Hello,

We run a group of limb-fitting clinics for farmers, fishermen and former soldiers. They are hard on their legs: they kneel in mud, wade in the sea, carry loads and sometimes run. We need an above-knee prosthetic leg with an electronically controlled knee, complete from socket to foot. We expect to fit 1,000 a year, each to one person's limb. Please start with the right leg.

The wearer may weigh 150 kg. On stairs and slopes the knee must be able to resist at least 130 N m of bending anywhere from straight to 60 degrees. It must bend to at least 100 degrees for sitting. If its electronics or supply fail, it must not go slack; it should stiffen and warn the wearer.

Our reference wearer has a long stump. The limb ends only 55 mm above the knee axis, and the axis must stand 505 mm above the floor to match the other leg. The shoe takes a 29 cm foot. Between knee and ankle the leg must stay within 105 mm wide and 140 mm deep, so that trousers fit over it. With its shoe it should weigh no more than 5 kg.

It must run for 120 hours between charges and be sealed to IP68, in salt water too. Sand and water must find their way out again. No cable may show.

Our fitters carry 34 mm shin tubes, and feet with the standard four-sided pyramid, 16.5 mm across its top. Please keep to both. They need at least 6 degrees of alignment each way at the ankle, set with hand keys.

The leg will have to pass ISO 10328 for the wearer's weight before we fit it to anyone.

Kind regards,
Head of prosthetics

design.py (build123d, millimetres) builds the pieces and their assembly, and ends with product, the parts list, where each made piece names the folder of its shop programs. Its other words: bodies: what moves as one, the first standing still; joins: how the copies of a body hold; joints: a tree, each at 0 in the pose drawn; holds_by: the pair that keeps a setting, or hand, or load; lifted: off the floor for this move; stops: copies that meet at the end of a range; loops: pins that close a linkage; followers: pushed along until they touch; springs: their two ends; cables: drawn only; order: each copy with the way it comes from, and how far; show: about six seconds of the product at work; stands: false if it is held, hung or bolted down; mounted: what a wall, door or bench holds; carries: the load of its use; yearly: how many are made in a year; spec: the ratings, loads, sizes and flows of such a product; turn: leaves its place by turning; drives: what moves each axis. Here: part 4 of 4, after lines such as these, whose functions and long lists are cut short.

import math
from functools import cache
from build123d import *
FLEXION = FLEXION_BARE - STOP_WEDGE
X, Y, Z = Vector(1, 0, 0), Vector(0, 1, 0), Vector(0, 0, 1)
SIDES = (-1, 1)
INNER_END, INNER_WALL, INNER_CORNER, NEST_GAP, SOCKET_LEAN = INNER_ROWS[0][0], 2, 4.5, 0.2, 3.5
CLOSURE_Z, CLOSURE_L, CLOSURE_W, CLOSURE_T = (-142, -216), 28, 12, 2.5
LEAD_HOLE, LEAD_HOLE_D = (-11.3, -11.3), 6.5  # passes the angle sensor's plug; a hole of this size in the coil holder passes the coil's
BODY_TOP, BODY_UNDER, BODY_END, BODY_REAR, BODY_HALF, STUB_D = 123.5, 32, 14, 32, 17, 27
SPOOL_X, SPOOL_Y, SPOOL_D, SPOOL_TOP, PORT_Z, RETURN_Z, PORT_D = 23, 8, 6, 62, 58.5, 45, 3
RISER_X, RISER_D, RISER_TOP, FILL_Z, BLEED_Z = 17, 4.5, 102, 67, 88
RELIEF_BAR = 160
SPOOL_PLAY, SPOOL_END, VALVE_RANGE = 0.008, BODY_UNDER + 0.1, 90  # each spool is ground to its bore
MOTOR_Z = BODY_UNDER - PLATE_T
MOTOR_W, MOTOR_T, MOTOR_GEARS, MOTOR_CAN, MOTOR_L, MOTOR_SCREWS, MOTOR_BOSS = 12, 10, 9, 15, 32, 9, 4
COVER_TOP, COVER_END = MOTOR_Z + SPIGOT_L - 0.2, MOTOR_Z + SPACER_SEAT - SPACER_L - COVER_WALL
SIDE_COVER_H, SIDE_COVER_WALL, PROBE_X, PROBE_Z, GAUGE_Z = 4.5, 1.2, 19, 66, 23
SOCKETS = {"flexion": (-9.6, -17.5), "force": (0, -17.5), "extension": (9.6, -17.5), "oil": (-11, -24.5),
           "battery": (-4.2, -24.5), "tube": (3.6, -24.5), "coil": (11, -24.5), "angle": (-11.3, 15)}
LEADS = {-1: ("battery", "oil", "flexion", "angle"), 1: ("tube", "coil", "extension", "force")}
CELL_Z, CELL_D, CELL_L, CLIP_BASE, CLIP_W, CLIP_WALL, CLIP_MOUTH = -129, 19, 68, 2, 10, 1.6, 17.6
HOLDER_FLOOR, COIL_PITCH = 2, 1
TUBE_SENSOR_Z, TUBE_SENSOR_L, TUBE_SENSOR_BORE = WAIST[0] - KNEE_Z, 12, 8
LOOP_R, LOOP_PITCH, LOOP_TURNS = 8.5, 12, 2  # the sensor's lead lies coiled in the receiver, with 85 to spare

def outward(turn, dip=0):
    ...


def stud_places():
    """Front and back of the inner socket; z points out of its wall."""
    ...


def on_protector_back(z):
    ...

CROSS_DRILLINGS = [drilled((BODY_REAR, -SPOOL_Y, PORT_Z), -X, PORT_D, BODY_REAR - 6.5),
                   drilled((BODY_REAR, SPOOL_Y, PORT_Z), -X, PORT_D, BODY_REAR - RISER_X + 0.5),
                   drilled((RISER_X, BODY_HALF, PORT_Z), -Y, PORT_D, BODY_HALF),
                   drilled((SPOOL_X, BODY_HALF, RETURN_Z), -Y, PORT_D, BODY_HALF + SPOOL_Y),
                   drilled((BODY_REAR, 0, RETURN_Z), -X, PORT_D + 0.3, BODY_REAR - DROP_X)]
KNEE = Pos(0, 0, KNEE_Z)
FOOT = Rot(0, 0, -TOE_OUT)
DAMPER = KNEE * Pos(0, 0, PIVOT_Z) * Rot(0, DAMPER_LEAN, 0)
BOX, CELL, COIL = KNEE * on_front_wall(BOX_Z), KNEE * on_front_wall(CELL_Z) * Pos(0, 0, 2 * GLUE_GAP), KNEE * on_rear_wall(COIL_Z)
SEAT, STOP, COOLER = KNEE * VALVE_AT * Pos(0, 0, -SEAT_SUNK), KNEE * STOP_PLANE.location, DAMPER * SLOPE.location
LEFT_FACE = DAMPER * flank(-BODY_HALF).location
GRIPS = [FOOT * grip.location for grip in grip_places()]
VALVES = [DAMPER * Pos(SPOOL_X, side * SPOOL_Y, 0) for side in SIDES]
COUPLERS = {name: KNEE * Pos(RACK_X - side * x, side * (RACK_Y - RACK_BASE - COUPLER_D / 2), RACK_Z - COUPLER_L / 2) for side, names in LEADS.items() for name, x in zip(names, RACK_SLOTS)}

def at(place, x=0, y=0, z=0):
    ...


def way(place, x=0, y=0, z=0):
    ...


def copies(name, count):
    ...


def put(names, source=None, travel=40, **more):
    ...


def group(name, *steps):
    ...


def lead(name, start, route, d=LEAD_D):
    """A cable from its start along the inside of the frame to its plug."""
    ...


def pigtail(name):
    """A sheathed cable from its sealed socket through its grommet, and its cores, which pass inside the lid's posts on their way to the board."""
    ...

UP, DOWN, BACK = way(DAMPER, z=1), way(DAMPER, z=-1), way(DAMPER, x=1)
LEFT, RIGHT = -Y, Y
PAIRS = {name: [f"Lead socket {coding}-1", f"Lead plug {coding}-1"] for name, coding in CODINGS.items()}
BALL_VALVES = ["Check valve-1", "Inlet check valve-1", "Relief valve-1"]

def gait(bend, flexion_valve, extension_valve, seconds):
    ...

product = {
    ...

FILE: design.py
    # Rails: VBAT 3.6 V, 1.5 A peak, from the protected cell (J1); +3V0, 0.25 A, from the MCP1700; VCHG 5 V, 0.3 A, from the coil (J2) to the MCP73833 charger.
    # Flexion and extension motors, 0.6 A stalled: a DRV8837 bridge (1.8 A) each, with their encoders, on six-core leads to J3 and J4.
    # Angle sensor: a flat lead to J5. Knee moment: J6. Tube load: J7, two-wire bus. Oil temperature: J8. Inertial unit, beeper and the vibrator's switch are on the board.
    # F1, 2 A, lies behind J1. The cell charges at 0.26 A, in 14 hours; the charger reads its thermistor, and stops when it is cold or hot.
    # The box is wired, shut and leak-tested on the bench; every lead then plugs into one of its eight sealed pigtails.
    # Each encoder is zeroed on its spool's shut stop at every start, and again whenever the spool reaches a stop.
    # Every setting is approached from the open side, so the drag of the spool's seal keeps the gears' lash on the flank that was zeroed.
    # There is no stop button: on a fault or a low cell the processor parks the flexion valve at high resistance, beeps and vibrates.
    # If the cell cuts out, the reserve capacitor feeds VBAT through D2 for that last move: 0.05 C of its 0.8.
    "cables": [
        *(cable for name in COUPLERS for cable in pigtail(name)),
        lead("tube", [["shin", at(KNEE, LOOP_R, 0, TUBE_SENSOR_Z + TUBE_SENSOR_L), list(Z)]],
             [*(outward(45 * k) * LOOP_R + Z * (TUBE_SENSOR_Z + TUBE_SENSOR_L + 8 + LOOP_PITCH * k / 8) for k in range(1, 8 * LOOP_TURNS + 1)),
              (4, 7, -221), (4, 12, -210), (7, 20, -198), (13, 23, -183), (14, 24, -165), (6, 26, -130)]),
        lead("battery", [["shin", at(CELL, -4, -CELL_L / 2, 17), way(CELL, y=-1)]], [(-21, -6.5, -167), (-20.5, -13, -170), (-20, -19.5, -167.5), (-20, -22.5, -159), (-20, -25, -130)]),
        *(lead(name, [["cylinder", at(valve, z=z), DOWN] for z in (MOTOR_Z - MOTOR_L, COVER_END - 2)],
               [(10, side * 12, -199), (-6, side * 19, -192), (-13, side * 24, -170), (-9, side * 26, -130)])
          for name, valve, side in zip(("flexion", "extension"), VALVES, SIDES)),
        lead("force", [["cylinder", at(DAMPER, 0, STUB_D / 2 + 2.5, GAUGE_Z), list(Y)]], [(-4, 25, -141), (-16, 26, -124)]),
        lead("oil", [["cylinder", at(LEFT_FACE, PROBE_X, z, 1.5), DOWN] for z in (PROBE_Z - 3, BODY_UNDER + 1)], [(12, -21, -157), (-6, -21, -152), (-14, -24, -128)]),
        *(lead("coil", [["shin", at(COIL, off, 1.5, HOLDER_FLOOR), way(COIL, z=-1)]],
               [(x, y + off, z) for x, y, z in ((36, 0, -172.3), (34, 0, -179), (33, 1, -186), (28, 3, -195), (12, 8, -204), (-8, 14, -197), (-17, 21, -170), (-6, 22, -130))], d=1)
          for off in (-0.5, 0.5)),
        *(lead("angle", [*(["shin", at(KNEE, r + off, -35.2, r - off), [-1, 0, -1]] for r in (-4.2, -9.8)),
                         *(["shin", at(KNEE, LEAD_HOLE[0] + off, y, LEAD_HOLE[1] - off), list(Y)] for y in (-33.5, -30.5))],
               [(x + off, y, z) for x, y, z in ((-11.5, -26.5, -20), (-9.5, -23.5, -36), (-2, -22.8, -56), (0, -22.8, -80), (0, -23, -107), (2, -25, -111))], d=0.3) for off in (-0.3, 0, 0.3)),
    ],
    "order": [
        put("Frame-1"),
        put(copies("Extension pad", 2), Z), put("Flexion stop-1", way(STOP, z=1), 120), put(copies("Stop screw", 2), way(STOP, z=1), 120),
        *(put(f"{name}-{k}", Y * side) for k, side in enumerate(SIDES, 1) for name in ("Axle seal", "Needle bearing", "Pivot insert")),
        group("cell", put("Battery-1"), put(copies("Cell clip", 2), way(CELL, z=-1))),
        put("@cell", path=[[22, 0, 8], [0, 0, 45], [120, 0, 0]]), put("Cell strap-1", in_place="tied"),
        *(put(f"Plug rack-{k}", path=[[0, -side * 15, 0], [90, 0, 0]]) for k, side in enumerate(SIDES, 1)),
        group("lid", put("Box lid-1"), put("Reserve capacitor-1", way(BOX, z=-1)), put(copies("Lid grommet", len(SOCKETS)), way(BOX, z=1))),
        group("electronics", put("Electronics box-1"), put(copies("Box insert", 2), way(BOX, z=-1)),
              *(put(names, way(BOX, z=1)) for names in ("Vibrator-1", "Control board-1", "Lid gasket-1", "@lid", copies("Lid washer", 4), copies("Board screw", 4)))),
        put("@electronics", X, 120), put(copies("Box screw", 2), way(BOX, z=-1)),
        put("Coil holder-1", way(COIL, z=1)), put("Charging receiver-1", way(COIL, z=1)),
        group("gland", put("Gland-1"), put("Rod seal-1", DOWN), put("Rod guide-1", DOWN), put("Rod wiper-1", UP), put("Back-up ring-1", DOWN), put("Gland seal-1", DOWN)),
        group("eye", put("Rod eye-1"), put("Eye bush-1", LEFT)),
        group("rod", put("Piston-1"), put("Piston seal-1", UP), put("Glide ring-1", UP), put("Guide band-1", DOWN),  # the ring is stretched on over a cone, and sized in a sleeve
              put("Piston rod-1", UP), put("Piston nut-1", DOWN), put("@gland", UP, 80), put("@eye", UP)),
        group("reservoir", put("Reservoir piston-1"), put("Reservoir seal-1", UP)),
        group("base", put("Damper base-1"), put("Pivot bush-1", LEFT)),
        *(group(f"spool {k}", put(f"Valve spool-{k}"), put(f"Spool seal-{k}", DOWN)) for k in (1, 2)),
        group("motors", put("Motor plate-1"), put("Cover seal-1", DOWN), *(put([f"Valve motor-{k}", f"Valve motor shaft-{k}"], DOWN) for k in (1, 2)), put(copies("Motor screw", 4), UP)),
        group("motor cover", put("Motor cover-1"), put(copies("Motor grommet", 2), DOWN)),
        group("damper", put("Damper body-1"), put(BALL_VALVES, DOWN, 60), put("Riser plug-1", DOWN), put(copies("Plate dowel", 2), DOWN),
              *(put(f"Drilling plug-{k}", way(DAMPER, *-h["along"])) for k, h in enumerate(CROSS_DRILLINGS, 1)),
              *(put(names, DOWN, 60) for names in ("@reservoir", "@spool 1", "@spool 2", "@motors", "Cover spacer-1", "@motor cover", "Cover washer-1", "Cover screw-1")),
              put("Assist spring-1", UP, 80), put("@rod", UP),
              # Filled under vacuum with 24 cm3 of HVLP 15 oil, until the reservoir piston lies on a depth gauge in the open base.
              # Its spring goes in only when both screws are shut.
              put("Fill screw-1", BACK), put("Bleed seal-1", LEFT), put("Bleed screw-1", LEFT), put("Reservoir spring-1", DOWN, 60), put("@base", DOWN, 60),
              put("Cooling plate-1", way(COOLER, z=1)), put("Cooling plate screw-1", way(COOLER, z=1)),
              put("Oil temperature probe-1", LEFT), put("Side cover-1", LEFT), put("Knee moment sensor-1", RIGHT)),
        put("@damper", UP, 220), put("Pivot pin-1", LEFT, 80), put("Pivot screw-1", LEFT), put("Pivot screw-2", RIGHT),
        put("Knee head-1", Z), put(copies("Thrust washer", 2), Z),
        group("axle", put("Knee axle-1"), put("Magnet cup-1", LEFT), put("Angle magnet-1", LEFT)),
        put("@axle", LEFT, 90), put("Axle set screw-1", Z), put("Rod pin-1", LEFT, 60), put("Pin screw-1", LEFT), put("Pin screw-2", RIGHT),
        put("Lead seal-1", LEFT), group("sensor cap", put("Axle cap-1"), put("Angle sensor-1", RIGHT)), put("@sensor cap", LEFT), put("Axle cap-2", RIGHT),
        put("Threaded connector-1", Z), put(copies("Connector screw", 4), Z),
        group("tube", put("Pyramid receiver-1"), put("Tube load sensor-1", Z, 60), put("Shin tube-1", Z, 60)),
        put("@tube", -Z, 60), put(copies("Clamp screw", 2), LEFT),  # the sensor's plug goes up through the clamp ahead of the tube
        *(put(PAIRS[name], path=[[0, -side * 5.7, 0], [0, 0, 30], [90, 0, 0]]) for side in SIDES for name in LEADS[side][::-side]),
        put("Protector-1", -X, 140), put(copies("Closure", 2), way(on_protector_back(CLOSURE_Z[0]), z=1)),
        group("foot", put("Sole blade-1"), put("Heel wedge-1", Z), put("Main blade-1", Z, 100), put("Sock-1", Z, 110), put("Foot adapter-1", way(FOOT, x=-1)),
              *(put(names, way(FOOT, x=1)) for names in ("Backing plate-1", copies("Foot washer", 2), copies("Foot bolt", 2))),
              put("Foot shell-1", way(FOOT, -1, 0, -0.5), 300), put(["Shoe upper-1", "Shoe sole-1", "Shoe cage-1", "Shoe outsole-1"], way(FOOT, -1, 0, -0.5), 340)),
        put("@foot", -Z), *(put(f"Alignment screw-{k}", way(grip, z=1)) for k, grip in enumerate(GRIPS, 1)),
        group("socket", put("Outer socket-1"), put("Anchor-1", -Z), put("Distal cup-1", Z, 330), put(copies("Socket screw", 6), Z, 330),
              put("Inner socket-1", way(Rot(0, SOCKET_LEAN, 0), z=1), 330), *(put(f"Socket stud-{k}", way(place, z=1)) for k, place in enumerate(stud_places(), 1)),
              put("Valve seat-1", way(SEAT, z=1)), put(["Air valve-1", "Air valve button-1"], way(SEAT, z=1))),
        put("@socket", Z), put("Anchor screw-1", LEFT),
    ],
    # The lever passes dead centre at 100 degrees, where the wearer sits or kneels; beyond it the processor opens both valves.
    "show": [gait(15, 76, 0, 0.6), gait(0, 0, 40, 0.6), gait(65, 25, 0, 0.9), gait(4, 76, 50, 0.9), gait(90, 66, 0, 1.2), gait(FLEXION, 0, 0, 0.4), gait(0, 0, 50, 1.2), gait(0, 0, 0, 0.2)],
    "carries": [{"on": ["Sole blade-1"], "newtons": 1470, "way": [0, 0, 1]}],  # a wearer of 150 kg
    "stands": False, "mounted": ["Inner socket-1", "Outer socket-1"],  # the wearer's limb holds the socket
    "spec": {
        "grams": 3950,
        "volts": 3.6, "watts": 0.1, "ip": 68, "run_hours": 120,
        "loads": [{"in": "Damper body-1", "bar": RELIEF_BAR}],
        "flows": [{"of": "oil", "bar": RELIEF_BAR, "in": at(DAMPER, *inlet), "out": at(DAMPER, 8, 0, RETURN_Z), "open": {valve: 0}, "shut": {valve: VALVE_RANGE}, "bore": 2}
                  for valve, inlet in (("flexion valve", (14, -SPOOL_Y, PORT_Z)), ("extension valve", (RISER_X, 0, BLEED_Z - 10)))],
    },
}
